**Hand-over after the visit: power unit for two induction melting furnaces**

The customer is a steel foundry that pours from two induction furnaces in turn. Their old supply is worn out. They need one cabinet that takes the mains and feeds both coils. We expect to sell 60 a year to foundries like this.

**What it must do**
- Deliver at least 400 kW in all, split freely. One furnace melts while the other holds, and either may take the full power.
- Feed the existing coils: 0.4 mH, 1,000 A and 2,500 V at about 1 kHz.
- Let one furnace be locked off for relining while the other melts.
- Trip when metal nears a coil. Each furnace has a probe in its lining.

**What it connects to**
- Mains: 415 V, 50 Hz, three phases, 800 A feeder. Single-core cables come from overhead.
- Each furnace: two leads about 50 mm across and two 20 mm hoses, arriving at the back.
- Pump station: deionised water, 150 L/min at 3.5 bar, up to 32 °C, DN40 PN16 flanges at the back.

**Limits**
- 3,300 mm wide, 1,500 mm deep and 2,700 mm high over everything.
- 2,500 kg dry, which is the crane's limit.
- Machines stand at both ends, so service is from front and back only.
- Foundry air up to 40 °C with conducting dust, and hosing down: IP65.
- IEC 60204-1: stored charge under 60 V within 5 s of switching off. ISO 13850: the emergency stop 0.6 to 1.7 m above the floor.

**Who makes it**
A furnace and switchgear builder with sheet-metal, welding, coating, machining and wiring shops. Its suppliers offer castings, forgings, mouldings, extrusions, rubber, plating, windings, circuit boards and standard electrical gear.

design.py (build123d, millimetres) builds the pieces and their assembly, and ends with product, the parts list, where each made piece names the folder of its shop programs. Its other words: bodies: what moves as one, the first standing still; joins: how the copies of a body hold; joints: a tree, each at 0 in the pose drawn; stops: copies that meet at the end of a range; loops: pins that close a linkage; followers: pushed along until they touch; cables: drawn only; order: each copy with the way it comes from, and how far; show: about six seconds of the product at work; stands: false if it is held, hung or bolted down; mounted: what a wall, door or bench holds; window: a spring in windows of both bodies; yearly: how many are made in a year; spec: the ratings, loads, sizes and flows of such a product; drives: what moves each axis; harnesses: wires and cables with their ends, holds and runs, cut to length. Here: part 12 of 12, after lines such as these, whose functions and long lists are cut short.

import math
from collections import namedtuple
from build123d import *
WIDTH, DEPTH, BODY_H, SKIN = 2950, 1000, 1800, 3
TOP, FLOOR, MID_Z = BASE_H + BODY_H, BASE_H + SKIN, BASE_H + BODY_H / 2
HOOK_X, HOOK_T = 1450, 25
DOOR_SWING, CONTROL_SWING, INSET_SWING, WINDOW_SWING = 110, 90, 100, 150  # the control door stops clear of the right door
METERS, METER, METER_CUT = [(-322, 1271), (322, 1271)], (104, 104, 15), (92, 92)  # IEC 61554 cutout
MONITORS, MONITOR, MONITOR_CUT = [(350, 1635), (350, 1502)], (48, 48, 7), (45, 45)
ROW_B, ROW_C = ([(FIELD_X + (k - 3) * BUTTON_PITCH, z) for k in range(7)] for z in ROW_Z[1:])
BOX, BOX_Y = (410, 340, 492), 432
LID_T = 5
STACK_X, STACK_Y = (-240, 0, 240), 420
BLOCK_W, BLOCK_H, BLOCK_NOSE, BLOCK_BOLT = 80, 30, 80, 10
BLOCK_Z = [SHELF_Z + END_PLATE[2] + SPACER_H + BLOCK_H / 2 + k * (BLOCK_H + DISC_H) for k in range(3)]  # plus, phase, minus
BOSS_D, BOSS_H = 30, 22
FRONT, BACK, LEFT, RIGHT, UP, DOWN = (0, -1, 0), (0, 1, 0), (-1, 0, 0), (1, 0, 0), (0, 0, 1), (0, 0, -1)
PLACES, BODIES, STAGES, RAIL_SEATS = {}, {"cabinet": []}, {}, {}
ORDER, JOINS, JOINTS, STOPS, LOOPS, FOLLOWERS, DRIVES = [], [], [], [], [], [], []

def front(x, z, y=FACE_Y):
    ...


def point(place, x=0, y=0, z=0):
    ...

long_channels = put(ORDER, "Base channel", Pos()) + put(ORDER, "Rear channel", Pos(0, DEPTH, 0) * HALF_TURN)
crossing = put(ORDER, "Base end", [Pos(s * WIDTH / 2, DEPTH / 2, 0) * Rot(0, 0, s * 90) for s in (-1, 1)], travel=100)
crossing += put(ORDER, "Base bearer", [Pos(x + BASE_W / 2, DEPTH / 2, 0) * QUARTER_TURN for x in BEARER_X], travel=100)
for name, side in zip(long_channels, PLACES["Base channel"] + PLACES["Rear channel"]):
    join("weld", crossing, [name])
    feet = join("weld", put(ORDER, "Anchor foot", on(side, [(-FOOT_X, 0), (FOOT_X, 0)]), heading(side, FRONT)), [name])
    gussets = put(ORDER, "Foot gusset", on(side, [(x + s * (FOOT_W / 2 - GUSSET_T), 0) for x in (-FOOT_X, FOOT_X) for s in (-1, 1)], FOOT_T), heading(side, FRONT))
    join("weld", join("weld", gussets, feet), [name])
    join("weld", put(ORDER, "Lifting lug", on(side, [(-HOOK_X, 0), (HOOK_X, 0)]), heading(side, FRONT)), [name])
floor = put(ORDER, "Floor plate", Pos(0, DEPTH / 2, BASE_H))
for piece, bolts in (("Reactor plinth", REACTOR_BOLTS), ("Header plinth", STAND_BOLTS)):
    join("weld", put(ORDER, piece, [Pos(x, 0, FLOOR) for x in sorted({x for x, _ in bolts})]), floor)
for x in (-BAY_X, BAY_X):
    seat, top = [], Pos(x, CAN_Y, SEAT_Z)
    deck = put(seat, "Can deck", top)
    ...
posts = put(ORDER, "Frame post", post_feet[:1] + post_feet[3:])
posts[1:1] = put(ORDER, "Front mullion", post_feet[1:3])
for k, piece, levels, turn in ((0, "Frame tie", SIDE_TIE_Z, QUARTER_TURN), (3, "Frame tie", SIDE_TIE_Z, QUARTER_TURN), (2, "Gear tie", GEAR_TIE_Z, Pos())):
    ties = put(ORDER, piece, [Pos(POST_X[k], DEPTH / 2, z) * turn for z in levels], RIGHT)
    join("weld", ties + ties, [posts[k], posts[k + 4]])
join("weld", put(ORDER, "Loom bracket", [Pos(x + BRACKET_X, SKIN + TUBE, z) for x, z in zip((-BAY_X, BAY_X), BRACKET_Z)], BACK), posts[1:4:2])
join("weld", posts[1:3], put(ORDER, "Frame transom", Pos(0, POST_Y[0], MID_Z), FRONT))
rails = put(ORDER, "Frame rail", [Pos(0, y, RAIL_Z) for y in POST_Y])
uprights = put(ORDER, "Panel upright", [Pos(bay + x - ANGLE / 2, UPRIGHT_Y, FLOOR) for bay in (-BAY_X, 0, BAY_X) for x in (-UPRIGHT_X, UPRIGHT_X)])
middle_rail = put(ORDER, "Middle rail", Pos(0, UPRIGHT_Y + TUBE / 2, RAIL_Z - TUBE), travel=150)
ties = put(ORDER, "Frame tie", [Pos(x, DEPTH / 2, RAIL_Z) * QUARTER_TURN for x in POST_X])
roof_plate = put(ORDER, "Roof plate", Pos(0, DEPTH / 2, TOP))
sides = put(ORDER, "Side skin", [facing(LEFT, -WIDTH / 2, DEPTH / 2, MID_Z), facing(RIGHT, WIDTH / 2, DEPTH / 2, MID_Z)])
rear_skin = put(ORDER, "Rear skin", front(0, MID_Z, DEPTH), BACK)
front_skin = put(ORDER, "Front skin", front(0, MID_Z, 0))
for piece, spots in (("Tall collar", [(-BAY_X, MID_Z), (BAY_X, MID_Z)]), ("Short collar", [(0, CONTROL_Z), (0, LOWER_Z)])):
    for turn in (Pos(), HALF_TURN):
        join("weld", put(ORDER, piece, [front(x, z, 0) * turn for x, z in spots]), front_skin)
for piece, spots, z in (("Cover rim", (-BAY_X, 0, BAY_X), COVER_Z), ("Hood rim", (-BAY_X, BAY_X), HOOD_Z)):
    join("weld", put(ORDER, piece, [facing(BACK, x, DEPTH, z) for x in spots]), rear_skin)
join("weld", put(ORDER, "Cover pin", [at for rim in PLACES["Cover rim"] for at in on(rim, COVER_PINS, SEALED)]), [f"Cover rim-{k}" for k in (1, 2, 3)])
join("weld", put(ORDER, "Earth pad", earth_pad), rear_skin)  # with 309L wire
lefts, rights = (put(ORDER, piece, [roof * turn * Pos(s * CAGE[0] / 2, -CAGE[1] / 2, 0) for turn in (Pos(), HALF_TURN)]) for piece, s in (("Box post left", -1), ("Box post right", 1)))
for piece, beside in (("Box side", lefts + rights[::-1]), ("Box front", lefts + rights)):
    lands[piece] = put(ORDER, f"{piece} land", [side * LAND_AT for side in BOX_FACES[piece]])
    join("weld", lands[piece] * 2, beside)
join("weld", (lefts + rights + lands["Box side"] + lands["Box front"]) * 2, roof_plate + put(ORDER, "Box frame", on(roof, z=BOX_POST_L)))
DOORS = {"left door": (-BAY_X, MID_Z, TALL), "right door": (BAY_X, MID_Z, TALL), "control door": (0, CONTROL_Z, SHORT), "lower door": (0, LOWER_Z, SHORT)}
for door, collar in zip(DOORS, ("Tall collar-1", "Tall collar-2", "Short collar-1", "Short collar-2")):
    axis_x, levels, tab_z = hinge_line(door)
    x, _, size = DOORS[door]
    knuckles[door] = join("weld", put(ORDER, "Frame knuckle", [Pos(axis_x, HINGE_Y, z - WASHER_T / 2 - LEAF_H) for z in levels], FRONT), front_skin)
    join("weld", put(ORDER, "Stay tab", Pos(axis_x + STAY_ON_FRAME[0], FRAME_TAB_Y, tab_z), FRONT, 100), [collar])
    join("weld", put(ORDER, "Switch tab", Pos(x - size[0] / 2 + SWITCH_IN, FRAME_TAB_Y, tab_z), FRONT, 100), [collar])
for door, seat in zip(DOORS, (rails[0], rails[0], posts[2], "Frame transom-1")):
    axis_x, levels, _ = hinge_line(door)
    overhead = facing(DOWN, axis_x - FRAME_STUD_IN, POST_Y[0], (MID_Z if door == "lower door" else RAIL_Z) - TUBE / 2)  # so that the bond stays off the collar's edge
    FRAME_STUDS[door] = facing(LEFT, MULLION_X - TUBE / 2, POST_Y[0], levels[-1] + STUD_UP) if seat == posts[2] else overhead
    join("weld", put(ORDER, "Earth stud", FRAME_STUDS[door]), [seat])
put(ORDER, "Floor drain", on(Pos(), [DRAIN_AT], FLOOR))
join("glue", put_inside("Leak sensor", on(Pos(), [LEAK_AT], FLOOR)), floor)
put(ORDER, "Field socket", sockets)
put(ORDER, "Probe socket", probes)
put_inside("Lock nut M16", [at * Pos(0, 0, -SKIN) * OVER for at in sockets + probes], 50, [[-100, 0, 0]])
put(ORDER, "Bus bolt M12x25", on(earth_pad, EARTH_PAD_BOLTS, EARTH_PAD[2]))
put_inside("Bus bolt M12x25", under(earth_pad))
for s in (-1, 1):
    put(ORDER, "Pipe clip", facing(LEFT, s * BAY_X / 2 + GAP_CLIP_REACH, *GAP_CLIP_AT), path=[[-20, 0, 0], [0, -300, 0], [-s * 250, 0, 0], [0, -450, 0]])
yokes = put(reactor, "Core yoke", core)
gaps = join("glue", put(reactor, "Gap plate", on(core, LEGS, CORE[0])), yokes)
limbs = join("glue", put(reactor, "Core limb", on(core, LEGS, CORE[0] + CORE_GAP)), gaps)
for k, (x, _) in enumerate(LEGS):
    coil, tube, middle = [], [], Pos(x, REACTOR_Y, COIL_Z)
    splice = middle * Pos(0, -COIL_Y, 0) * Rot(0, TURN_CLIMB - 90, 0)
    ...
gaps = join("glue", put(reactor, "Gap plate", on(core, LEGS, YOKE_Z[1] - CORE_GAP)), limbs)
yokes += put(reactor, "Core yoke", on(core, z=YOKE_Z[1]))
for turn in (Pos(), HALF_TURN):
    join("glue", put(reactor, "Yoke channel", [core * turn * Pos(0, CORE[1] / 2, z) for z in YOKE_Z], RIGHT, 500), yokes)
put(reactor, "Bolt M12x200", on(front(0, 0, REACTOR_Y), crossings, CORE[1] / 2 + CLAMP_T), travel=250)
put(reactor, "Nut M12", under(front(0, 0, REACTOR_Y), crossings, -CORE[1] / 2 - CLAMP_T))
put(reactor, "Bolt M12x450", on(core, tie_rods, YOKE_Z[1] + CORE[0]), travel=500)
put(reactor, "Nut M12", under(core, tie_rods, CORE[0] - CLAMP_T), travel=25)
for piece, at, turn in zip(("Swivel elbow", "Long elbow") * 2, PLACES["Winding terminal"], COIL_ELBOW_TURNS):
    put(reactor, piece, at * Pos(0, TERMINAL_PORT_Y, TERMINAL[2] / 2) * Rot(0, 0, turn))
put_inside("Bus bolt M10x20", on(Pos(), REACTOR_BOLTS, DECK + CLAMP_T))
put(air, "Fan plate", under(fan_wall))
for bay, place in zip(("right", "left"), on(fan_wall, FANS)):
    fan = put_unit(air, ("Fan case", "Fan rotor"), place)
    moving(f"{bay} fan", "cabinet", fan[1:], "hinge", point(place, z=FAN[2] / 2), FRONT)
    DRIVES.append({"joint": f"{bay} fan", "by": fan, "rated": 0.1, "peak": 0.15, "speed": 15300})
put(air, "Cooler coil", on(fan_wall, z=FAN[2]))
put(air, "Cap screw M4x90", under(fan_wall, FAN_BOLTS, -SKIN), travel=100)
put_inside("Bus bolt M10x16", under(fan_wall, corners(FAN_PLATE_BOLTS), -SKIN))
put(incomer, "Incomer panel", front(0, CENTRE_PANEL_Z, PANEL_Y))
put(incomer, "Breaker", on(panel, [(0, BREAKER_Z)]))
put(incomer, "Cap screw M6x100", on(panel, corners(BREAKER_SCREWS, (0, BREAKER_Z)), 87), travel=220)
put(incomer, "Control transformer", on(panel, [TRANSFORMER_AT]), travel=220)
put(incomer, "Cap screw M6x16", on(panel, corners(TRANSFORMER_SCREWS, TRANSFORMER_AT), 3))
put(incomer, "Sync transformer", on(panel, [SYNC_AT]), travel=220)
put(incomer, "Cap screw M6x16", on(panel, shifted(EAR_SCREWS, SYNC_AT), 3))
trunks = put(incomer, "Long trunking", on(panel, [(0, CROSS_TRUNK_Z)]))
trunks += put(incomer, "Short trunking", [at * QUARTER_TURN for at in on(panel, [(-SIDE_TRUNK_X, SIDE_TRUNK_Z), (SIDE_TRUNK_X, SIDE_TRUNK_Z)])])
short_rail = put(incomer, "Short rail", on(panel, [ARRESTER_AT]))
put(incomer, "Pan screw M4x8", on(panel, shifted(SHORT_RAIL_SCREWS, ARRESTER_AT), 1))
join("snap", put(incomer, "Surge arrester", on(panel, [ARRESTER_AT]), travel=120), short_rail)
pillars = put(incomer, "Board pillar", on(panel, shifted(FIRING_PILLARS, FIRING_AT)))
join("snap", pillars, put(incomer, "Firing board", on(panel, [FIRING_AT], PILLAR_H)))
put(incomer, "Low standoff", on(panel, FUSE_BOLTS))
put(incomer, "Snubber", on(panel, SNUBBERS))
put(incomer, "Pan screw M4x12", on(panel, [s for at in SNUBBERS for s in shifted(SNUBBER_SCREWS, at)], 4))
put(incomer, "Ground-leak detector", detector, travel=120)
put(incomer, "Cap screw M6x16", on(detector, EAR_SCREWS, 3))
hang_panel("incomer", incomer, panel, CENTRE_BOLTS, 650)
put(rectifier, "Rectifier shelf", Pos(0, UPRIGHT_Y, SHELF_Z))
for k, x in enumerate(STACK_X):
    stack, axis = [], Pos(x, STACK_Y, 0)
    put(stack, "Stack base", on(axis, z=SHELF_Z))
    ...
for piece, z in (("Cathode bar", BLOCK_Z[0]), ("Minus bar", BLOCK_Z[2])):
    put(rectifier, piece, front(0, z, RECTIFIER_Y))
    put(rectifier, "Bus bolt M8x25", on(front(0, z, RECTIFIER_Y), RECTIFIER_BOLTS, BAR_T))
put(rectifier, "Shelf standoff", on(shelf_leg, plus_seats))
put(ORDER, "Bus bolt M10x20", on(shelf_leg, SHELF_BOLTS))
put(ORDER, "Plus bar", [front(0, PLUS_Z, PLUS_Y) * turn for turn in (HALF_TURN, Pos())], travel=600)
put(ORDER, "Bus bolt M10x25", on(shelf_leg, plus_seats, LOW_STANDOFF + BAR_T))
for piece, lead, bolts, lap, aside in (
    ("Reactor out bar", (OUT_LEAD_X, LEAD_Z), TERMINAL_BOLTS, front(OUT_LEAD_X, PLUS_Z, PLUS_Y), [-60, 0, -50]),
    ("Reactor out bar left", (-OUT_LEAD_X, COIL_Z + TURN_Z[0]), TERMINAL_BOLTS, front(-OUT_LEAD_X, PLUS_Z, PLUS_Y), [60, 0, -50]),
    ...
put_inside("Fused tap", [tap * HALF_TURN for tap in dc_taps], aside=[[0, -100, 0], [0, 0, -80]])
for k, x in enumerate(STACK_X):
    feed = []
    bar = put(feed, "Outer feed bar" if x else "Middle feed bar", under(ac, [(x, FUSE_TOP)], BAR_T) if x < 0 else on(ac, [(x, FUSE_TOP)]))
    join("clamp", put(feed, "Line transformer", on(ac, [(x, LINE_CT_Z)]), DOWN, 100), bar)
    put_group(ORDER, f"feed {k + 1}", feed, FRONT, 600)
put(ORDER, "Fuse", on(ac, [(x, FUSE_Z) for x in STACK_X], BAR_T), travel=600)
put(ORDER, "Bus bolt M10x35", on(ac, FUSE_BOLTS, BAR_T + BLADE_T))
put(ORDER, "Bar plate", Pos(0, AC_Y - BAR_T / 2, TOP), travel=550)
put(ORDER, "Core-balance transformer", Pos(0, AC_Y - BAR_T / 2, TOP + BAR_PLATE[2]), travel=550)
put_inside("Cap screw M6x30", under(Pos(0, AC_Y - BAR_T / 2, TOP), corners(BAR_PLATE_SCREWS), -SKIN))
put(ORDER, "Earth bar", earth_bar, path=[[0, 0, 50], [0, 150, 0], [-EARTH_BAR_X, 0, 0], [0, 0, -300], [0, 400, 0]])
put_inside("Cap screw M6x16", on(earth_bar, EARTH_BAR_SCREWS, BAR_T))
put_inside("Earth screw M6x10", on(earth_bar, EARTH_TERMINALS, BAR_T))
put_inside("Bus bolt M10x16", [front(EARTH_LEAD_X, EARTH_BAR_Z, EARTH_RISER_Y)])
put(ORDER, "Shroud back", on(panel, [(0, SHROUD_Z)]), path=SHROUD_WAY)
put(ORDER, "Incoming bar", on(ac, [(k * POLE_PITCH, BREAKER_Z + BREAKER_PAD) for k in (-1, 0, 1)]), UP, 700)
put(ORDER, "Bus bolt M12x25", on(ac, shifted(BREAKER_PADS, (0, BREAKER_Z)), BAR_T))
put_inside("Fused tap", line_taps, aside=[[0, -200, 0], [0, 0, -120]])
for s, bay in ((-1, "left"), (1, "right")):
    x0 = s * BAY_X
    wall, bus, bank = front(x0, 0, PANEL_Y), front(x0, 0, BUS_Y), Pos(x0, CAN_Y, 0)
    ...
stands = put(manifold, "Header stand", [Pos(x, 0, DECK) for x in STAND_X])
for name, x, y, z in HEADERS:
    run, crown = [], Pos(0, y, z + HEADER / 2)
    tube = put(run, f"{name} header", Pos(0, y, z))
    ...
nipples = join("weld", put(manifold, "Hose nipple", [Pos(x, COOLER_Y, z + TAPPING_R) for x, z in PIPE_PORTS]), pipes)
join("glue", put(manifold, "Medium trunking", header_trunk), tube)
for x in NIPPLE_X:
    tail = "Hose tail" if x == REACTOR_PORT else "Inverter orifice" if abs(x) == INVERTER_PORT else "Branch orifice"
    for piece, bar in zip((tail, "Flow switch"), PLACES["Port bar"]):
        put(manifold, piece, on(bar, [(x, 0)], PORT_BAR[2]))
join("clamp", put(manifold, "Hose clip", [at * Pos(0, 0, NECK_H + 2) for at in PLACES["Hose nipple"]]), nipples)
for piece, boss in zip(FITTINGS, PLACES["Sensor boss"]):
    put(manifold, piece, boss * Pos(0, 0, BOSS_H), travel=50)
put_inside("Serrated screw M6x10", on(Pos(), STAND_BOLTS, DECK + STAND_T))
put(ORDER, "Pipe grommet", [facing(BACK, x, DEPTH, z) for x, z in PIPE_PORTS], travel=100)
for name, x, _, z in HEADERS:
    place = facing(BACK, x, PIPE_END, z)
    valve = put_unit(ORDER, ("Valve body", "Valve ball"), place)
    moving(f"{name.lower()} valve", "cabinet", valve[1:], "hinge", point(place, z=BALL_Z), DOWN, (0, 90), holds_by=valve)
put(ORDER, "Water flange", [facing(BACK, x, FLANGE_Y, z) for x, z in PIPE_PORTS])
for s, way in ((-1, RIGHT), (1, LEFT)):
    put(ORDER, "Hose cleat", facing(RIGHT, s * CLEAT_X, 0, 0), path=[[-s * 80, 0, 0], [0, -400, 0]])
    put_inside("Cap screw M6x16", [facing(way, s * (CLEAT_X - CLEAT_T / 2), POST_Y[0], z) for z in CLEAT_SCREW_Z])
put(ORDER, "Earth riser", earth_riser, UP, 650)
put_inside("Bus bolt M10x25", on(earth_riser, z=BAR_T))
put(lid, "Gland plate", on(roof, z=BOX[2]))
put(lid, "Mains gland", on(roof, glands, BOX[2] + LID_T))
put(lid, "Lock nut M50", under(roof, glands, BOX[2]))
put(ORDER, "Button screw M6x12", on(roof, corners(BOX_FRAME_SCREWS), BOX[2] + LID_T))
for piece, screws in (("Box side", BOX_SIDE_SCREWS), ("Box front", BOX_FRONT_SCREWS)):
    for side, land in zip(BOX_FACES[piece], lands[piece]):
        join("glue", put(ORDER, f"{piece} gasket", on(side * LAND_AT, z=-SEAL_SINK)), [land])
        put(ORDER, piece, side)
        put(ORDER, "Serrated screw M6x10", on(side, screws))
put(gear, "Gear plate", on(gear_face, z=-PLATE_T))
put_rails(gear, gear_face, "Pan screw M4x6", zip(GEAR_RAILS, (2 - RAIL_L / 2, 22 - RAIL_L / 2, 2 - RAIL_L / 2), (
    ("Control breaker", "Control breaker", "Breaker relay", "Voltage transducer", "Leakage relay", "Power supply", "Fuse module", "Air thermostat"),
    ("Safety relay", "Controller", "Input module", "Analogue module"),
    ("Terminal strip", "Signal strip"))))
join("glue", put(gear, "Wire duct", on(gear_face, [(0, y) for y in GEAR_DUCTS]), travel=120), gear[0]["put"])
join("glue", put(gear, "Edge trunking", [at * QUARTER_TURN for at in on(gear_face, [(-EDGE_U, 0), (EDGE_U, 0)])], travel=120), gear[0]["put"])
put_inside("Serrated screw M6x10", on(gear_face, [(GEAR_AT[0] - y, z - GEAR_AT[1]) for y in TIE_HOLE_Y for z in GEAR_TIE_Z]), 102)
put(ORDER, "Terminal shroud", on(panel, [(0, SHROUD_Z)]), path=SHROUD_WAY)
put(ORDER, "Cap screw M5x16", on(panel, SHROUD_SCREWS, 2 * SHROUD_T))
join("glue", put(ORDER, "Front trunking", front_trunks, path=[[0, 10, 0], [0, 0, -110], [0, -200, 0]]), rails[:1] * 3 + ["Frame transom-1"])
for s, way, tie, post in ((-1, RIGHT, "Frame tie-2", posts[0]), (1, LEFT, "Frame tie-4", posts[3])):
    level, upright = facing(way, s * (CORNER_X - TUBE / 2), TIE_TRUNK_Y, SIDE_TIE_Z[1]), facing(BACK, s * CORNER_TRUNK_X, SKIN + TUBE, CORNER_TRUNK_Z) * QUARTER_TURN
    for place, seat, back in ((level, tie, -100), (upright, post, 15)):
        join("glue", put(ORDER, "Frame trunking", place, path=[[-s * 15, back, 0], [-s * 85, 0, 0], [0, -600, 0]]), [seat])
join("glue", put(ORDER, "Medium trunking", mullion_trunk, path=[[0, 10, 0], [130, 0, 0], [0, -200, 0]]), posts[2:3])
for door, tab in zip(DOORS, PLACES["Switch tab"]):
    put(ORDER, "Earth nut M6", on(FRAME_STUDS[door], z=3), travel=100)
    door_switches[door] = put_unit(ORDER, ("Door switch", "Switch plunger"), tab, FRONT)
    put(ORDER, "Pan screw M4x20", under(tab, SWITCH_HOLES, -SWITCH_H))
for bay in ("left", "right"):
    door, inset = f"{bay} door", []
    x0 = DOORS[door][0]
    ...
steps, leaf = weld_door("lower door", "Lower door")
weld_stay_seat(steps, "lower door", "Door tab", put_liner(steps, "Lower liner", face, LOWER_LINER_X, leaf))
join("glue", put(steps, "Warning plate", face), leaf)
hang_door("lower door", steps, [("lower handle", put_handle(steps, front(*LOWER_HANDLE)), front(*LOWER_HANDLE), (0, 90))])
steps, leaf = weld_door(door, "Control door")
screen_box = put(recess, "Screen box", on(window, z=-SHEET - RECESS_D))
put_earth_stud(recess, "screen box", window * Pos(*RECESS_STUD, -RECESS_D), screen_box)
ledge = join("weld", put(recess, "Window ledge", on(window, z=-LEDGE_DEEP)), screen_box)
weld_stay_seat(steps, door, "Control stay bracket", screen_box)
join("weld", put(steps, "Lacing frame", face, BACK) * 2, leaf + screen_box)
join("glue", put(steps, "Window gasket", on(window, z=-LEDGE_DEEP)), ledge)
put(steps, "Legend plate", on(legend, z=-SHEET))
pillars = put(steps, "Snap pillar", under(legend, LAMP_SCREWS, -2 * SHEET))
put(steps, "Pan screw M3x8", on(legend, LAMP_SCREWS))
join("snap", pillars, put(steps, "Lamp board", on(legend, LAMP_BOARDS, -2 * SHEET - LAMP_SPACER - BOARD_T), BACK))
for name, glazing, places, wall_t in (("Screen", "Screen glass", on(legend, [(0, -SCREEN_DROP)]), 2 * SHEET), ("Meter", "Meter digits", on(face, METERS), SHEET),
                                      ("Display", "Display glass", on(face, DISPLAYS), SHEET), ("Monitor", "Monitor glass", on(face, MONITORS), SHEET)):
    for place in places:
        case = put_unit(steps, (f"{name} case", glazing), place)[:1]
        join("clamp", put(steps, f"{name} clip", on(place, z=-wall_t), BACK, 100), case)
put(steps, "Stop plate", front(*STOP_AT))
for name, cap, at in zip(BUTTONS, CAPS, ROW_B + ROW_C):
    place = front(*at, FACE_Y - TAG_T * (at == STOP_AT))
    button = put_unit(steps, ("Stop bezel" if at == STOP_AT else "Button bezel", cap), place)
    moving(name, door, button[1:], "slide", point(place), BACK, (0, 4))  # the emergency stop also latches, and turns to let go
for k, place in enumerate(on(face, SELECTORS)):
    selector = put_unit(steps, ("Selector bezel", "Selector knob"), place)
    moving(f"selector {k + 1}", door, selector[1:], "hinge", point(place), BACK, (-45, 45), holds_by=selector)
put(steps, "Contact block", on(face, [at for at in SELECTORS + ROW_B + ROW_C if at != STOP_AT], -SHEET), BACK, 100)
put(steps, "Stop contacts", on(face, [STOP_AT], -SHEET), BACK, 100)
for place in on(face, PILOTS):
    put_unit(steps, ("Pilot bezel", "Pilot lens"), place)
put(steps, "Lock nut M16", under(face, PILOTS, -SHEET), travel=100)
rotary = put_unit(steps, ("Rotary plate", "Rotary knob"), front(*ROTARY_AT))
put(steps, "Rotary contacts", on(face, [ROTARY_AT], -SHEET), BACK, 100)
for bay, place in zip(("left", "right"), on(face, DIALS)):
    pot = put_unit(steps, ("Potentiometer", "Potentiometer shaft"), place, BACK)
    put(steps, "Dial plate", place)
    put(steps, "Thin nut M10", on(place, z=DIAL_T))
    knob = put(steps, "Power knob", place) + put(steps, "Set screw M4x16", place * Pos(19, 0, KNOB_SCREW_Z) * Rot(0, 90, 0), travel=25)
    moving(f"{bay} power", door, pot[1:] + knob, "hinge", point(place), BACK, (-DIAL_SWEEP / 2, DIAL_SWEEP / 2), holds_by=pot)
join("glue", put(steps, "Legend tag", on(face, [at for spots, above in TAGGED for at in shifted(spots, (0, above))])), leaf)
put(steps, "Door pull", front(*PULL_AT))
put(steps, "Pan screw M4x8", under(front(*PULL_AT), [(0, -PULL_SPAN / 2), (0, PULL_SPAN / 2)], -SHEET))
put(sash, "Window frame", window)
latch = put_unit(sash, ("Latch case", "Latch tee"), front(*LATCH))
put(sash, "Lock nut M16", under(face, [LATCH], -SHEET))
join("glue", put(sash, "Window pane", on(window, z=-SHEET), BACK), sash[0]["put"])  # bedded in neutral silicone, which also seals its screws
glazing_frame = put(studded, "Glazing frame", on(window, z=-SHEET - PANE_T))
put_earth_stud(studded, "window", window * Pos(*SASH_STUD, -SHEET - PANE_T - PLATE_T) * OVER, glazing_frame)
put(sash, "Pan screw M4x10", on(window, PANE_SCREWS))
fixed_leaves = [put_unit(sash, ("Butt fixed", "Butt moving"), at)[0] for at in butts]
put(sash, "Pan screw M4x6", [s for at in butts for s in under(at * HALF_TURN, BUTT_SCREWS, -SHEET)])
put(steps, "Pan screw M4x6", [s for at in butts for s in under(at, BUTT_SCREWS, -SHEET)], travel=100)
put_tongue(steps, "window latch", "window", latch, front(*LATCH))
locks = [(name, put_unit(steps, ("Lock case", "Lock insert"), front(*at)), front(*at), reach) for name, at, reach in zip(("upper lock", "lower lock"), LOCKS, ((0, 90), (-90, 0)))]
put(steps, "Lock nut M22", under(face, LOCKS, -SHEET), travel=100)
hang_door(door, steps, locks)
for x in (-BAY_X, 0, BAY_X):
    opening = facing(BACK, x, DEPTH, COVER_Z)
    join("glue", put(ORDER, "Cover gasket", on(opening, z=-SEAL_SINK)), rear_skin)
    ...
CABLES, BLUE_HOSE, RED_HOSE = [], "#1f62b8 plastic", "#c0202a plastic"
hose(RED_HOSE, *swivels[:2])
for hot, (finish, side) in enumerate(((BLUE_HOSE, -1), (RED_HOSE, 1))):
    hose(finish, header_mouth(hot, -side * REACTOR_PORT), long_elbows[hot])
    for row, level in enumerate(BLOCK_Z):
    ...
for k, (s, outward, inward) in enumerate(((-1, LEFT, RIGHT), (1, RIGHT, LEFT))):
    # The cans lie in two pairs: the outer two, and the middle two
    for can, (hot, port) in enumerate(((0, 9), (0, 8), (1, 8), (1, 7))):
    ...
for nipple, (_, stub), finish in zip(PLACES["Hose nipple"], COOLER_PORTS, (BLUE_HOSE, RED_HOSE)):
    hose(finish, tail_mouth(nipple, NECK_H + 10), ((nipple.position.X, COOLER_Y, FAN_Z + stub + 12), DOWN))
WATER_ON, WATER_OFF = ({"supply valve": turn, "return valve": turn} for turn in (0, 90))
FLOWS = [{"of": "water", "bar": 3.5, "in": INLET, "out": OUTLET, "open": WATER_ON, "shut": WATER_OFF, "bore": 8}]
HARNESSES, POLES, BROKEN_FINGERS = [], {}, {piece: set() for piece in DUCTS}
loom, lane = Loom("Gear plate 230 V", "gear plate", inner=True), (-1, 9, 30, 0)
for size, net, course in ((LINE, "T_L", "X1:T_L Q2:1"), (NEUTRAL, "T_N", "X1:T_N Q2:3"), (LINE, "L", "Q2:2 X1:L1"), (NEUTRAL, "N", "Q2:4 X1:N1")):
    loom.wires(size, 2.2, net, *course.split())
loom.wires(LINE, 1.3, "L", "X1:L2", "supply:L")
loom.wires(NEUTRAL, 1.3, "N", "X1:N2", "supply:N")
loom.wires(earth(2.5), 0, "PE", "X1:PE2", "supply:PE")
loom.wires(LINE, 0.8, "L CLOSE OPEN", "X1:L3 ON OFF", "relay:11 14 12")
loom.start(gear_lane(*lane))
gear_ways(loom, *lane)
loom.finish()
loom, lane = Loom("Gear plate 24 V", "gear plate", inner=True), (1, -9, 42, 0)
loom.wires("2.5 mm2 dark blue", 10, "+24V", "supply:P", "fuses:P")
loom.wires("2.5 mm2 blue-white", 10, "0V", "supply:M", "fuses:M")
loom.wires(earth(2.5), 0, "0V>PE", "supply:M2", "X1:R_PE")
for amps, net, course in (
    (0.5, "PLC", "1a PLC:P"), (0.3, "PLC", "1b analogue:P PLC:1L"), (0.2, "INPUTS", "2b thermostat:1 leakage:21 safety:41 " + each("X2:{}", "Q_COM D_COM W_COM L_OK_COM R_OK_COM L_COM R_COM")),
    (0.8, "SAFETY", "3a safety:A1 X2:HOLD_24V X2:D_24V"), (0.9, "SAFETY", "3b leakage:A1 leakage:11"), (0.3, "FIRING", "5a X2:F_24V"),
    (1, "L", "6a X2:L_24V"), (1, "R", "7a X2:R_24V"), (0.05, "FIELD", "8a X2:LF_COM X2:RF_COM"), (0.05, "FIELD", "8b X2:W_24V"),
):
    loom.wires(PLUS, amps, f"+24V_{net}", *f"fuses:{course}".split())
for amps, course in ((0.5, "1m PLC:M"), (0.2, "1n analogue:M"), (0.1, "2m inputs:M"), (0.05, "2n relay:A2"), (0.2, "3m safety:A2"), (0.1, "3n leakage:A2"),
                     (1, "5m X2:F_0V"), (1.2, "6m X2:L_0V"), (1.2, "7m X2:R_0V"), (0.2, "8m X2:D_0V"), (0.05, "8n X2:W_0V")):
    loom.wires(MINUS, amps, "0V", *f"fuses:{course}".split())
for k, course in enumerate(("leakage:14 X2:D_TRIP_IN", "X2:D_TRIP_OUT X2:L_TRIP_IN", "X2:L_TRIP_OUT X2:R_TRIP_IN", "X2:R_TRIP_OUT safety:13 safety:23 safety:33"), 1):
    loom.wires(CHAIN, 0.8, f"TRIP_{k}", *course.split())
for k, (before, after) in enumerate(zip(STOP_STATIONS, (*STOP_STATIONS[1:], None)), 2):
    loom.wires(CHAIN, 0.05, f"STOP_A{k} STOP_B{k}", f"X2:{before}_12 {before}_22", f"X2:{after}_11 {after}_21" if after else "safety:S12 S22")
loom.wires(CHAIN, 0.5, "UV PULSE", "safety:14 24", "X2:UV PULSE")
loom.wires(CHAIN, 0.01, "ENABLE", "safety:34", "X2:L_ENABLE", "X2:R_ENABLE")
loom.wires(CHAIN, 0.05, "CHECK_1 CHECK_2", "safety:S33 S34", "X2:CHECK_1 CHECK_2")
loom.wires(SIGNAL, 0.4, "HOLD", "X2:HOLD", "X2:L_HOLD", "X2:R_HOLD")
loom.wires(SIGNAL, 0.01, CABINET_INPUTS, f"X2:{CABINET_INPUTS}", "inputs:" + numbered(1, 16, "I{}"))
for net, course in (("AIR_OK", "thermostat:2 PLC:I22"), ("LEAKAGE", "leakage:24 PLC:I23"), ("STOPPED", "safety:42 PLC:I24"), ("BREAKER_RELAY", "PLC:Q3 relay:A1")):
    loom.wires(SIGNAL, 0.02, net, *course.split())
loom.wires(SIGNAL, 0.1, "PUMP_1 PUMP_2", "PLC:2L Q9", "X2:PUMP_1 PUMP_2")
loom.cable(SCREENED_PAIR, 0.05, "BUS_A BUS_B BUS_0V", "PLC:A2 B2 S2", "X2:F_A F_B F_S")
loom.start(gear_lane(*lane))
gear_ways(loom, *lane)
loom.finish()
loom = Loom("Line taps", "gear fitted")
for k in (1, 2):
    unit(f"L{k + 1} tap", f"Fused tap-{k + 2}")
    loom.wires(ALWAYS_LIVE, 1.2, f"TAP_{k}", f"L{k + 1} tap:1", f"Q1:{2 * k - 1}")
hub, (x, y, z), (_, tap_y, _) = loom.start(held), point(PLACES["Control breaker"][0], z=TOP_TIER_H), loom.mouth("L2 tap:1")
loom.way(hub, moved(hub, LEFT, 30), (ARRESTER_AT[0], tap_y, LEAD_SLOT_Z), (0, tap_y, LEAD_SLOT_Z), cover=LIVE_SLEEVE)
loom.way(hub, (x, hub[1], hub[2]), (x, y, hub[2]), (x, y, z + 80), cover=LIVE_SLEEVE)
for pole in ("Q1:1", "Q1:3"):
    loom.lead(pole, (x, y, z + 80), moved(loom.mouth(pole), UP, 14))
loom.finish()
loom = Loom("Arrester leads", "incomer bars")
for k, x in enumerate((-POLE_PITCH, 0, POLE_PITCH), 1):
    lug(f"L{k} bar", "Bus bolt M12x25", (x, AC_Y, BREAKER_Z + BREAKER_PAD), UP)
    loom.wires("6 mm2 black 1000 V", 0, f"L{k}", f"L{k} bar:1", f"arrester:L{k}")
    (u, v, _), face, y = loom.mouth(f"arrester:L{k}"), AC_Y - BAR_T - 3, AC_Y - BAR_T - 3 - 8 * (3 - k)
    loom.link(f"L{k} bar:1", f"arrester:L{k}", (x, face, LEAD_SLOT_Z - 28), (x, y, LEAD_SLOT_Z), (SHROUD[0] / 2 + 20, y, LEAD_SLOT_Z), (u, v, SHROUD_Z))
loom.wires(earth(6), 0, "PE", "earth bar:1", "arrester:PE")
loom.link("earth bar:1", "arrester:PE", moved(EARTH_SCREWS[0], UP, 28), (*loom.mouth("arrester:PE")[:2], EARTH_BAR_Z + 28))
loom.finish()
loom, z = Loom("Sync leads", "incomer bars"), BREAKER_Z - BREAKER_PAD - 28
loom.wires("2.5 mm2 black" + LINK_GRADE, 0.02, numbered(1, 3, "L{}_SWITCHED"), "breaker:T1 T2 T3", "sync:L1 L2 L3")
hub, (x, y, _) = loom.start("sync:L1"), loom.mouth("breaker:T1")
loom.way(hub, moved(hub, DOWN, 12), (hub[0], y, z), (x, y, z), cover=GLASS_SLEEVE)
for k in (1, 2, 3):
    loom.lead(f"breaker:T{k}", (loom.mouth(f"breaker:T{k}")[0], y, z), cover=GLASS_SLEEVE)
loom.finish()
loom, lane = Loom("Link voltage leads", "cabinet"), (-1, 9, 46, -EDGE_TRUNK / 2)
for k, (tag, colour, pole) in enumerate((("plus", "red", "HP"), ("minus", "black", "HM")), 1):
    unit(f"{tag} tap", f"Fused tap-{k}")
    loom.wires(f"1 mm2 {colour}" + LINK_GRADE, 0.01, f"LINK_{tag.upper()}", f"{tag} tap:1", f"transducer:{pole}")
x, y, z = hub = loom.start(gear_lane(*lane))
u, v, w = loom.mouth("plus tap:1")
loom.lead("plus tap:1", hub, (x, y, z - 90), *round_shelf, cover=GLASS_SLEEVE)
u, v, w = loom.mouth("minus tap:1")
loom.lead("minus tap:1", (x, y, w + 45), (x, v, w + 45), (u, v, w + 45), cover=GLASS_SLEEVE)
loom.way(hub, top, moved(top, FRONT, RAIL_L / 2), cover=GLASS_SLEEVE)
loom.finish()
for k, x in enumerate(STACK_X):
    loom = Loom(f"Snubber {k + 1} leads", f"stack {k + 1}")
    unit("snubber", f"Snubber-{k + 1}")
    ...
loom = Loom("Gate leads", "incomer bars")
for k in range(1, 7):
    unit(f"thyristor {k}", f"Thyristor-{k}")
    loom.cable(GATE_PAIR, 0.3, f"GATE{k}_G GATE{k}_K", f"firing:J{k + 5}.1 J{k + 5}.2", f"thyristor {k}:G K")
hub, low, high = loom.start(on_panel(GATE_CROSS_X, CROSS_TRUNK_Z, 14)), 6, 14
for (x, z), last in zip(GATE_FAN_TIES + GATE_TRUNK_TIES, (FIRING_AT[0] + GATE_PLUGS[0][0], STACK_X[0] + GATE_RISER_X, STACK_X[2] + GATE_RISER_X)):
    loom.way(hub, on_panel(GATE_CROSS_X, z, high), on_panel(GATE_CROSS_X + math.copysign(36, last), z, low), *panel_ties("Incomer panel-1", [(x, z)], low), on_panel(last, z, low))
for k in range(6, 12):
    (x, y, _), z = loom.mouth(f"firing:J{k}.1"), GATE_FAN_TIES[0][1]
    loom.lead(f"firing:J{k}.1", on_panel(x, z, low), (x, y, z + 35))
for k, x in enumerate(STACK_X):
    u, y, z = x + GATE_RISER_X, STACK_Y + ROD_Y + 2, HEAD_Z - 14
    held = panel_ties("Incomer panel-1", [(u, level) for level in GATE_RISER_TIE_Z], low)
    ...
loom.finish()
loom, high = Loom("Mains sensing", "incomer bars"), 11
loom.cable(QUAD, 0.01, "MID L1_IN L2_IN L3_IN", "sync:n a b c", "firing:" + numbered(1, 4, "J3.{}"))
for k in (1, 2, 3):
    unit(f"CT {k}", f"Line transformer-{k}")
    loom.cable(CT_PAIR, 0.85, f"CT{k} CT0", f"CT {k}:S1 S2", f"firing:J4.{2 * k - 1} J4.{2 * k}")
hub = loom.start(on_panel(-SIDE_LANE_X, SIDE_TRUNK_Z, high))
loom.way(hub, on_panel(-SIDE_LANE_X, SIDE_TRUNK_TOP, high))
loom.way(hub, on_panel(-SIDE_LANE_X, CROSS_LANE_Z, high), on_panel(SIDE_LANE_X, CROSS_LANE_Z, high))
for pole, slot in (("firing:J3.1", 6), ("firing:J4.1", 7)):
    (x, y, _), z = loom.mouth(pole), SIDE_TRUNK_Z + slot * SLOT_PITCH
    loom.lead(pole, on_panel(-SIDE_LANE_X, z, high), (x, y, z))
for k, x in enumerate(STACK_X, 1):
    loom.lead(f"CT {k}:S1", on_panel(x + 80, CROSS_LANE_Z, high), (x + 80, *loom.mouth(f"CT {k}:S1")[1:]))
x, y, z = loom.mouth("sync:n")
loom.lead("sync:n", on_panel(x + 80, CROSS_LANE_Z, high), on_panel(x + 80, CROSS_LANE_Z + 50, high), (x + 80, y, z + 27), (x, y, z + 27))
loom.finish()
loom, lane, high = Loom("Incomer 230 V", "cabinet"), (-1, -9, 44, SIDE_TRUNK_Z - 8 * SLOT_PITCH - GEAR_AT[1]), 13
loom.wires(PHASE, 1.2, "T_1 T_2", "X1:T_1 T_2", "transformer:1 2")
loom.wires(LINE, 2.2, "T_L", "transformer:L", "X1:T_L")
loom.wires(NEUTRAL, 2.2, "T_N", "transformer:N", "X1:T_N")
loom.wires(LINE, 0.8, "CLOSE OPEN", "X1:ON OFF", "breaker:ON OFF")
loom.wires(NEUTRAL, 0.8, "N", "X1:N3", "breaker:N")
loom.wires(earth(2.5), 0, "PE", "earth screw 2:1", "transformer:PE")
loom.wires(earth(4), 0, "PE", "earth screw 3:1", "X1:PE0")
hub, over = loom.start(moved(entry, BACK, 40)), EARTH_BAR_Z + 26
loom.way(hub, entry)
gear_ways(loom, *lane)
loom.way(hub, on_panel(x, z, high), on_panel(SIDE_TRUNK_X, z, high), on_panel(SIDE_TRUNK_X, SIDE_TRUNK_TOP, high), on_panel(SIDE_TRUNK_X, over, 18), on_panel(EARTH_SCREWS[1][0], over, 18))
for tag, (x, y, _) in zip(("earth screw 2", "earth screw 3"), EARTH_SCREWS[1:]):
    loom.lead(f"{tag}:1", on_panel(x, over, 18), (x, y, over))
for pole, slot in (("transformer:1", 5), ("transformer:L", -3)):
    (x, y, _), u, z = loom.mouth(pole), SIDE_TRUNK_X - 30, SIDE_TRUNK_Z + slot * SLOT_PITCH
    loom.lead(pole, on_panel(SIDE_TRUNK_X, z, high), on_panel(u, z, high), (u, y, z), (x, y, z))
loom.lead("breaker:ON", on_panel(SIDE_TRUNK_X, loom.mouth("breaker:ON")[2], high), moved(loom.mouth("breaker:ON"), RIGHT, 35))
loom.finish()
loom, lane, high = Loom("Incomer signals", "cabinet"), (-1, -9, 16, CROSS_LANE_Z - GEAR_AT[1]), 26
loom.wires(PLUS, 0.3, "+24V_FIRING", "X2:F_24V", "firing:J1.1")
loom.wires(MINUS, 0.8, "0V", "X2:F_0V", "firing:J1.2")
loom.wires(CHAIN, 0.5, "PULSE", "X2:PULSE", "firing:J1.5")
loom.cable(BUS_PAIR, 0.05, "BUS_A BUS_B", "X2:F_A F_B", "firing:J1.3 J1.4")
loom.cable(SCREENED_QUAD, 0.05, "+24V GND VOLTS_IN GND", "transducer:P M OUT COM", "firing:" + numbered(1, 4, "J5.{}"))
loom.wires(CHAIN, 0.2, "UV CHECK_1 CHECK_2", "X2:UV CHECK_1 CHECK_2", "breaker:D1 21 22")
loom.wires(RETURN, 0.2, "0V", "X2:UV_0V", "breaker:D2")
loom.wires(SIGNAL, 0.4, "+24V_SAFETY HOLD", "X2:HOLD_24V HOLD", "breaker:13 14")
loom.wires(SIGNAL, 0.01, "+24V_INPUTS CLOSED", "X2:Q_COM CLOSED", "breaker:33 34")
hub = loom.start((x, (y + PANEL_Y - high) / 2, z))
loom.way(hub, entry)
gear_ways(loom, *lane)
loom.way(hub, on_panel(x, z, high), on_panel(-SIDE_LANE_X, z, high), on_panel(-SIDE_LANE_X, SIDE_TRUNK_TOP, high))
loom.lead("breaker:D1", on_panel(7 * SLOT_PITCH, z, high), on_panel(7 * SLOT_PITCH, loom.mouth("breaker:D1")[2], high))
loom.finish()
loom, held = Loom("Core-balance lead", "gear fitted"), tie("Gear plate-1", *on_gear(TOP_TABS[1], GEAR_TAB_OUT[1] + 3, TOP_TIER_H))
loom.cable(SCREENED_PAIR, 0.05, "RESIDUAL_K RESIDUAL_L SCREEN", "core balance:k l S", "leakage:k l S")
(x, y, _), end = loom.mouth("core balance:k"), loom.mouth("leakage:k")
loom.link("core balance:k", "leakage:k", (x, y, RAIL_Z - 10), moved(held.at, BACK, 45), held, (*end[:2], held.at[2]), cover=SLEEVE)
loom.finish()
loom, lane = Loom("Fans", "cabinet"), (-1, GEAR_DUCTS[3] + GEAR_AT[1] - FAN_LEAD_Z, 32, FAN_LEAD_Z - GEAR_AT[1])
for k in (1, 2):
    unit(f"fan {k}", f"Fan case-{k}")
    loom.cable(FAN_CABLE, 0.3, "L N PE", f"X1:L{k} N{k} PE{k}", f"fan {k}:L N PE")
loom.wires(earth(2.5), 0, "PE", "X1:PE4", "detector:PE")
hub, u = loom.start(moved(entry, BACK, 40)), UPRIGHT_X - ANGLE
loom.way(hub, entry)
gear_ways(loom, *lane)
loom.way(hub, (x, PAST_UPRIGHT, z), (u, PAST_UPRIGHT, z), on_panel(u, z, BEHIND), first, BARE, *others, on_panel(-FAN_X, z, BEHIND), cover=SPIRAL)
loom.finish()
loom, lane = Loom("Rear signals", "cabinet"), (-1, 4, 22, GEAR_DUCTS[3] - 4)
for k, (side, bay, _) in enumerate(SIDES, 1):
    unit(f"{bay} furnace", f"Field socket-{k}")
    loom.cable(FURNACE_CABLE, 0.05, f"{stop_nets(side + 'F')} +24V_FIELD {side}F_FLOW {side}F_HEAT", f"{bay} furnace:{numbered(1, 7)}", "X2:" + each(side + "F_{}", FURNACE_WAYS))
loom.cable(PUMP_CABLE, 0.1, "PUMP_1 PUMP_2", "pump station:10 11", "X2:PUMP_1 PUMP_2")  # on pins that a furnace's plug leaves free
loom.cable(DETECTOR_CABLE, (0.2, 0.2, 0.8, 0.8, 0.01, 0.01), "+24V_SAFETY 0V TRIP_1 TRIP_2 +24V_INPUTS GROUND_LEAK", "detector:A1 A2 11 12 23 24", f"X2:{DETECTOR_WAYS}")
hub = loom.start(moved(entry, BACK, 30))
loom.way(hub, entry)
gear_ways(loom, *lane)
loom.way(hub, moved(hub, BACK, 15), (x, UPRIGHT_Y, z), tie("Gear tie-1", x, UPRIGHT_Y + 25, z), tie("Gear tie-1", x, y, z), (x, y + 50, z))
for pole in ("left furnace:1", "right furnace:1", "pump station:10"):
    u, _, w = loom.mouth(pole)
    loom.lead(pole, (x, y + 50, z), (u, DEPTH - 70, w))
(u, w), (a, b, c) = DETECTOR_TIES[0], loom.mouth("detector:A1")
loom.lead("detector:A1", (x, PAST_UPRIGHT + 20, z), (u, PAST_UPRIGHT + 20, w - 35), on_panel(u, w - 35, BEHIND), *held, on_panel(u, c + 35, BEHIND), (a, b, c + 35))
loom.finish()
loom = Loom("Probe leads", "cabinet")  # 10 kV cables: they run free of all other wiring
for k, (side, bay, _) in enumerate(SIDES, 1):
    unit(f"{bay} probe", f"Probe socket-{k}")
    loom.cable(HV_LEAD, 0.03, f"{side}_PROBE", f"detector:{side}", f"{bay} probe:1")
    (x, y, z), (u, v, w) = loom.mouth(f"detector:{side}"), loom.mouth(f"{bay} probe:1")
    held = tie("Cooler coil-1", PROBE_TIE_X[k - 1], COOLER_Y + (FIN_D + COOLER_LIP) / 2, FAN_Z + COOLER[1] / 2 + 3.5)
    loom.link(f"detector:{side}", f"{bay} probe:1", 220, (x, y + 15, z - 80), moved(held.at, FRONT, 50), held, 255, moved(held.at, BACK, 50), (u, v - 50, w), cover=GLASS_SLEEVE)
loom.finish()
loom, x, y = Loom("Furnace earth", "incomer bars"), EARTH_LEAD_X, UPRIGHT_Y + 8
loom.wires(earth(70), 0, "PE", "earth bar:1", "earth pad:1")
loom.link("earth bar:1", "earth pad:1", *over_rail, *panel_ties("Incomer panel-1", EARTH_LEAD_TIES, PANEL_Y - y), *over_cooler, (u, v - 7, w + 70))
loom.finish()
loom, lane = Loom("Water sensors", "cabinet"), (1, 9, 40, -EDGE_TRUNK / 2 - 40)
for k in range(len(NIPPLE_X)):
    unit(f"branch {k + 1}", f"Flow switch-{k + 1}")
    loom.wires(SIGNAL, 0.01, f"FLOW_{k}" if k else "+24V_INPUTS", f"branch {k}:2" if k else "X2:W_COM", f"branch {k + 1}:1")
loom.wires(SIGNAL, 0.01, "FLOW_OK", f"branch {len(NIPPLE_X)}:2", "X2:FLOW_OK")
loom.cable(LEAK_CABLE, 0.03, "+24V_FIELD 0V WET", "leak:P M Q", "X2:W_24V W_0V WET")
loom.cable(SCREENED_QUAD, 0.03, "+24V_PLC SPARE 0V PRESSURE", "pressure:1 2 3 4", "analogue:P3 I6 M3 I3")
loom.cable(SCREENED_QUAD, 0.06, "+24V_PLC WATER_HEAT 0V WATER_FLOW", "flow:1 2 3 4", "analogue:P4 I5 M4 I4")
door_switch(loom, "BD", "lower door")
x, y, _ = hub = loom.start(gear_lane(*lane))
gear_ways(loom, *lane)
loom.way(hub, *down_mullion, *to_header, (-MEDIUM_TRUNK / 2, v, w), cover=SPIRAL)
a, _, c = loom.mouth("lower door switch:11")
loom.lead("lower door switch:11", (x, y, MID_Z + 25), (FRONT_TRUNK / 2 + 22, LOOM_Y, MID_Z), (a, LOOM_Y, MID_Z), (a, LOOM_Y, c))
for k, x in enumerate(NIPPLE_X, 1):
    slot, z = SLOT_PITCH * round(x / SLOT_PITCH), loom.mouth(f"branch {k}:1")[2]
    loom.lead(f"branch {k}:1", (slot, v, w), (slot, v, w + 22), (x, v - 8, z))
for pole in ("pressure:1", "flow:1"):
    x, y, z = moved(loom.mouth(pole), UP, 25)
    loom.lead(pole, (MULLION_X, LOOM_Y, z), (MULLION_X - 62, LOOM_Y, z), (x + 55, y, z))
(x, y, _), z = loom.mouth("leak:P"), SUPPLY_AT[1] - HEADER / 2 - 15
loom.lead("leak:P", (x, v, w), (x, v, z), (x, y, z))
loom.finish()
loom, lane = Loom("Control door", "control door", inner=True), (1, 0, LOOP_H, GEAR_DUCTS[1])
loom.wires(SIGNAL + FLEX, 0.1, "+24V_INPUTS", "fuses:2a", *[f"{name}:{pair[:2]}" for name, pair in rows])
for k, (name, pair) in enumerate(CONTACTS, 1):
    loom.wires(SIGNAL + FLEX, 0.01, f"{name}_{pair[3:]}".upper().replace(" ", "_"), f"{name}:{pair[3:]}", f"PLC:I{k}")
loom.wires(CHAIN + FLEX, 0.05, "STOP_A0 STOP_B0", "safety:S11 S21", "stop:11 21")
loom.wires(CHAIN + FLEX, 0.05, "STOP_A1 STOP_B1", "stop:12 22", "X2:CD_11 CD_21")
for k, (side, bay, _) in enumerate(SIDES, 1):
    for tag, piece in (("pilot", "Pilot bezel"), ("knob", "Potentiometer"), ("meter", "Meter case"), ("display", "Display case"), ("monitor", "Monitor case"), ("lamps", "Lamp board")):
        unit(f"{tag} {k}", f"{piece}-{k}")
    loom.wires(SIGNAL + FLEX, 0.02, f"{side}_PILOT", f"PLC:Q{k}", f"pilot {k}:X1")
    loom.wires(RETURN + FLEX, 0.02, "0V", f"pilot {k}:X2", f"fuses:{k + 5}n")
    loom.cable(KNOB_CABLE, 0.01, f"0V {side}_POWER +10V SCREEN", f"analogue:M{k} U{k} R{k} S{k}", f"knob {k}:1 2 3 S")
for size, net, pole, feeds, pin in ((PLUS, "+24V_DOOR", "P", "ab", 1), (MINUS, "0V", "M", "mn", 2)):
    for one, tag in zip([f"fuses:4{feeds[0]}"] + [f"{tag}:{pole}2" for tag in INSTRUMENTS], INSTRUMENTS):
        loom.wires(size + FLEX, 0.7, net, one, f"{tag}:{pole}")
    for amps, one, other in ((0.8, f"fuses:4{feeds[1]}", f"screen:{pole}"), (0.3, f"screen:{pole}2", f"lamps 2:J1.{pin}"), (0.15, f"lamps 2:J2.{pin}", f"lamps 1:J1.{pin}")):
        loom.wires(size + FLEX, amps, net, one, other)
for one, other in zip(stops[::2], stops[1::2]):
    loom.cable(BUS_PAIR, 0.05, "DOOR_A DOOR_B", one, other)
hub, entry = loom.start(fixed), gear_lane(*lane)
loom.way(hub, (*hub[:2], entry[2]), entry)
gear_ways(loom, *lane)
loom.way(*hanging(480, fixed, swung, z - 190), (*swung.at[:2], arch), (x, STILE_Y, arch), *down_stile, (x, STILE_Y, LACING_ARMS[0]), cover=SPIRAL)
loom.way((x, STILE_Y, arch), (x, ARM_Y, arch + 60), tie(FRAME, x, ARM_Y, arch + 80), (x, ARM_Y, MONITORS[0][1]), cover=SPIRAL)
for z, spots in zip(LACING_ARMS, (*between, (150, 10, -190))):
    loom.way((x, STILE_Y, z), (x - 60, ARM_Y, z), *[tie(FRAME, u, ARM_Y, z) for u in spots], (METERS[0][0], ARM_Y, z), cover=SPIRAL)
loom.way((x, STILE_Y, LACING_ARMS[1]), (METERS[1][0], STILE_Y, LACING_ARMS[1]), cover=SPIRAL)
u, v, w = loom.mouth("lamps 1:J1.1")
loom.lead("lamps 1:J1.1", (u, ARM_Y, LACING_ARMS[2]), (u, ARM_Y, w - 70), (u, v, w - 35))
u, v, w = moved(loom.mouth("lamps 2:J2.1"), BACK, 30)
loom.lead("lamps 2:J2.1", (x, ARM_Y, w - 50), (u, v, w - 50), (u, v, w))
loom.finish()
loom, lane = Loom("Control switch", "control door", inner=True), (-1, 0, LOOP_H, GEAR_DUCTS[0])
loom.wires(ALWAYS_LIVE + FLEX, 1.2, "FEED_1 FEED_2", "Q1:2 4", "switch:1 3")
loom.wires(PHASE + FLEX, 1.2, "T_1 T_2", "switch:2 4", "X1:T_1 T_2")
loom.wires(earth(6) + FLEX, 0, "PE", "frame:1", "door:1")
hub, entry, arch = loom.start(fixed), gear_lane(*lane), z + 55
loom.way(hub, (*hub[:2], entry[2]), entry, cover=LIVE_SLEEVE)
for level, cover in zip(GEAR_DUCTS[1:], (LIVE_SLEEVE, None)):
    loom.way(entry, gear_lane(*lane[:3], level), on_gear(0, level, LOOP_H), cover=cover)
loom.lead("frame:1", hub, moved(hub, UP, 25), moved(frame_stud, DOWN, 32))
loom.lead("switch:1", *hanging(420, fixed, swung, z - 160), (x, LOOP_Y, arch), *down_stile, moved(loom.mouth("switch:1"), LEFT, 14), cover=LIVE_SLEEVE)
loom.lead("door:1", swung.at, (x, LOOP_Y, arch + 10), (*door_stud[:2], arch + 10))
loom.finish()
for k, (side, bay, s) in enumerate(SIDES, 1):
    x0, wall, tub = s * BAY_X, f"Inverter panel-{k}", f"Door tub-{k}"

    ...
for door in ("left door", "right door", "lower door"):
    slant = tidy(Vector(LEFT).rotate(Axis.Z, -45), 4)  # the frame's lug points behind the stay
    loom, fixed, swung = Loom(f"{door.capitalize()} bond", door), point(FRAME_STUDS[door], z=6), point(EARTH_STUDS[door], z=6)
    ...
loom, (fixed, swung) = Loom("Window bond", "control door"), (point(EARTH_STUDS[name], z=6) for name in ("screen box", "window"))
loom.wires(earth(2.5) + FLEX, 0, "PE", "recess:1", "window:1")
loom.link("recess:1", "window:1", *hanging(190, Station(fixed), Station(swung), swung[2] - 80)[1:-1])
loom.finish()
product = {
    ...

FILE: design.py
    # Supplies
    #   415 V, 3 phases, 680 A, from the roof glands: breaker, line transformers, fuses, thyristor bridge, all on bars.
    #   560 V DC, 830 A, from the bridge: for each side bay a coil of the reactor, isolator, link capacitors, bleed resistor and IGBT bridge, on bars.
    #     Each link bank, behind its isolator, has a chopper on two 32 A fuses. Over 800 V it switches in its dump resistor; it lets go at 760 V, above the bridge's 590 V crest.
    #   2500 V, 1 kHz, 1000 A, from each IGBT bridge through its tank bank, on water-cooled bars: the palms under the rear hood.
    #     The furnace's leads are cooled by its own water; their two hoses enter the hood by the grommets beside them.
    #   415 V, 1.2 A, from two fused taps on the incoming bars: control breaker 1, rotary switch on the door, control transformer.
    #     Up to that switch it stays live: orange wires in an orange sleeve. All wire that shares a duct with mains wire is insulated for 500 V or more.
    #   230 V, 2.2 A, from that transformer: control breaker 2, power supply, the two fans (0.3 A each) and the breaker's operator (0.8 A for 4 s).
    #   24 V, 10 A, from the power supply by eight fuses of 3.15 A: PLC, relays, boards, screen, instruments, sensors.
    #   15 V, 4 A, from the gate supply in each tall door: inverter board, and from it the four gate drivers.
    #   Deionised water, 150 L/min at 3.5 bar, from the pump station: flange, ball valve, supply header, orifices, branches, and back the same way.
    # Interlocks
    #   Emergency stop, four door switches and the furnaces' stop buttons hold the safety relay in two channels. Its contacts feed the breaker's
    #     undervoltage release, the firing board's pulses and the inverter boards' enables, and it checks the breaker back.
    #   Trip chain: contacts of the leakage relay, the ground-leak detector, both choppers and both dump resistors' thermal switches lie in series with the safety
    #     relay's outputs. Any of them blocks the gates and drops the undervoltage release without the PLC, which a second contact tells.
    #   Discharge contactors: held open by 24 V through an auxiliary contact of the breaker. When it opens, they empty the link.
    #     Their own auxiliary contacts and the isolators' tell the PLC, which lets the bridge fire only with both contactors open.
    #   Ten flow switches, air thermostat and leak sensor: PLC. A leak opens the breaker and stops the pump.
    #   Probe sockets: from each furnace the leak probe that lies in its lining, between melt and coil, to the ground-leak detector. It trips when the earthed melt
    #     nears the probe; its resistors let 25 mA through with the coil's whole voltage on the probe.
    # Earth: the earth bar and two earth blocks are screwed to the bare frame, and the tank capacitors bolted to it. Serrated screws bond the rear covers, hoods,
    #   roof box panels, headers and gear plate. Each furnace's frame and bath electrode are bolted to the earth pad, M12.
    "harnesses": HARNESSES,
    "cables": CABLES,  # the water hoses
    "order": ORDER,
    "show": [
        {"move": {"control switch": 90}, "seconds": 0.4},
        {"move": {"breaker on": 4, "selector 1": 45, "selector 3": 45}, "seconds": 0.3},
        {"move": {"breaker on": 0, "left start": 4, "right start": 4}, "seconds": 0.3},
        {"move": {"left start": 0, "right start": 0, "left power": 120, "right power": -120, "left fan": 360, "right fan": 360}, "seconds": 0.8},
        {"move": {"left power": -150, "right power": -150, "emergency stop": 4}, "seconds": 0.5},
        {"move": {"window latch": 90, "left inset handle": 90, "right inset handle": 90}, "seconds": 0.3},
        {"move": {"window": 100, "left inset door": 90, "right inset door": 90, "left door": 0, "right door": 0}, "seconds": 0.9},
        {"move": {"window": 0, "left inset door": 0, "right inset door": 0, "left door": 0, "right door": 0}, "seconds": 0.7},
        {"move": {"window latch": 0, "left inset handle": 0, "right inset handle": 0}, "seconds": 0.3},
        {"move": {"left handle": -90, "right handle": -90, "lower handle": 90, "upper lock": 90, "lower lock": -90,
                  "left upper lock": 90, "left lower lock": -90, "right upper lock": 90, "right lower lock": -90}, "seconds": 0.3},
        {"move": {**{door: DOOR_SWING for door in DOORS}, "control door": CONTROL_SWING}, "seconds": 1.4},
        {"move": {"left isolator": 90, "right isolator": 90, "left fan": 720, "right fan": 720, **WATER_OFF}, "seconds": 1},
    ],
    "stands": False,
    "mounted": [f"Anchor foot-{k}" for k in (1, 2, 3, 4)] + long_channels + crossing,  # only the feet are bolted down; the channels bear on the floor
    "spec": {
        "size": [WIDTH, None, TOP + BOX[2] + LID_T + 32],
        "grams": 2000000,
        "volts": 415,
        "watts": 450000,
        "ip": 65,
        "flows": FLOWS,
        "loads": [{"in": "Supply header-1", "bar": 6}, {"on": "Lifting lug-1", "newtons": 12300, "way": UP, "at": [-HOOK_X, -30, 44]}],  # pressure test; one of two slings at the crane's limit
        "mates": [
            ["Water flange-1", "PN16 flange 40"],
            ["Water flange-2", "PN16 flange 40"],
            ["Water block-1", "G3/8 port", [STACK_X[0] - BLOCK_W / 2, STACK_Y, BLOCK_Z[0]], LEFT],
            ["Sensor boss-1", "G1/2 port", point(PLACES["Sensor boss"][0], z=BOSS_H), UP],
            ["Control door-1", "22 hole", point(front(*ROW_B[0])), FRONT],
            ["Control door-1", "cutout 96", point(front(*METERS[0])), FRONT],
            ["Control door-1", "cutout 48", point(front(*MONITORS[0])), FRONT],
        ],
    },
}
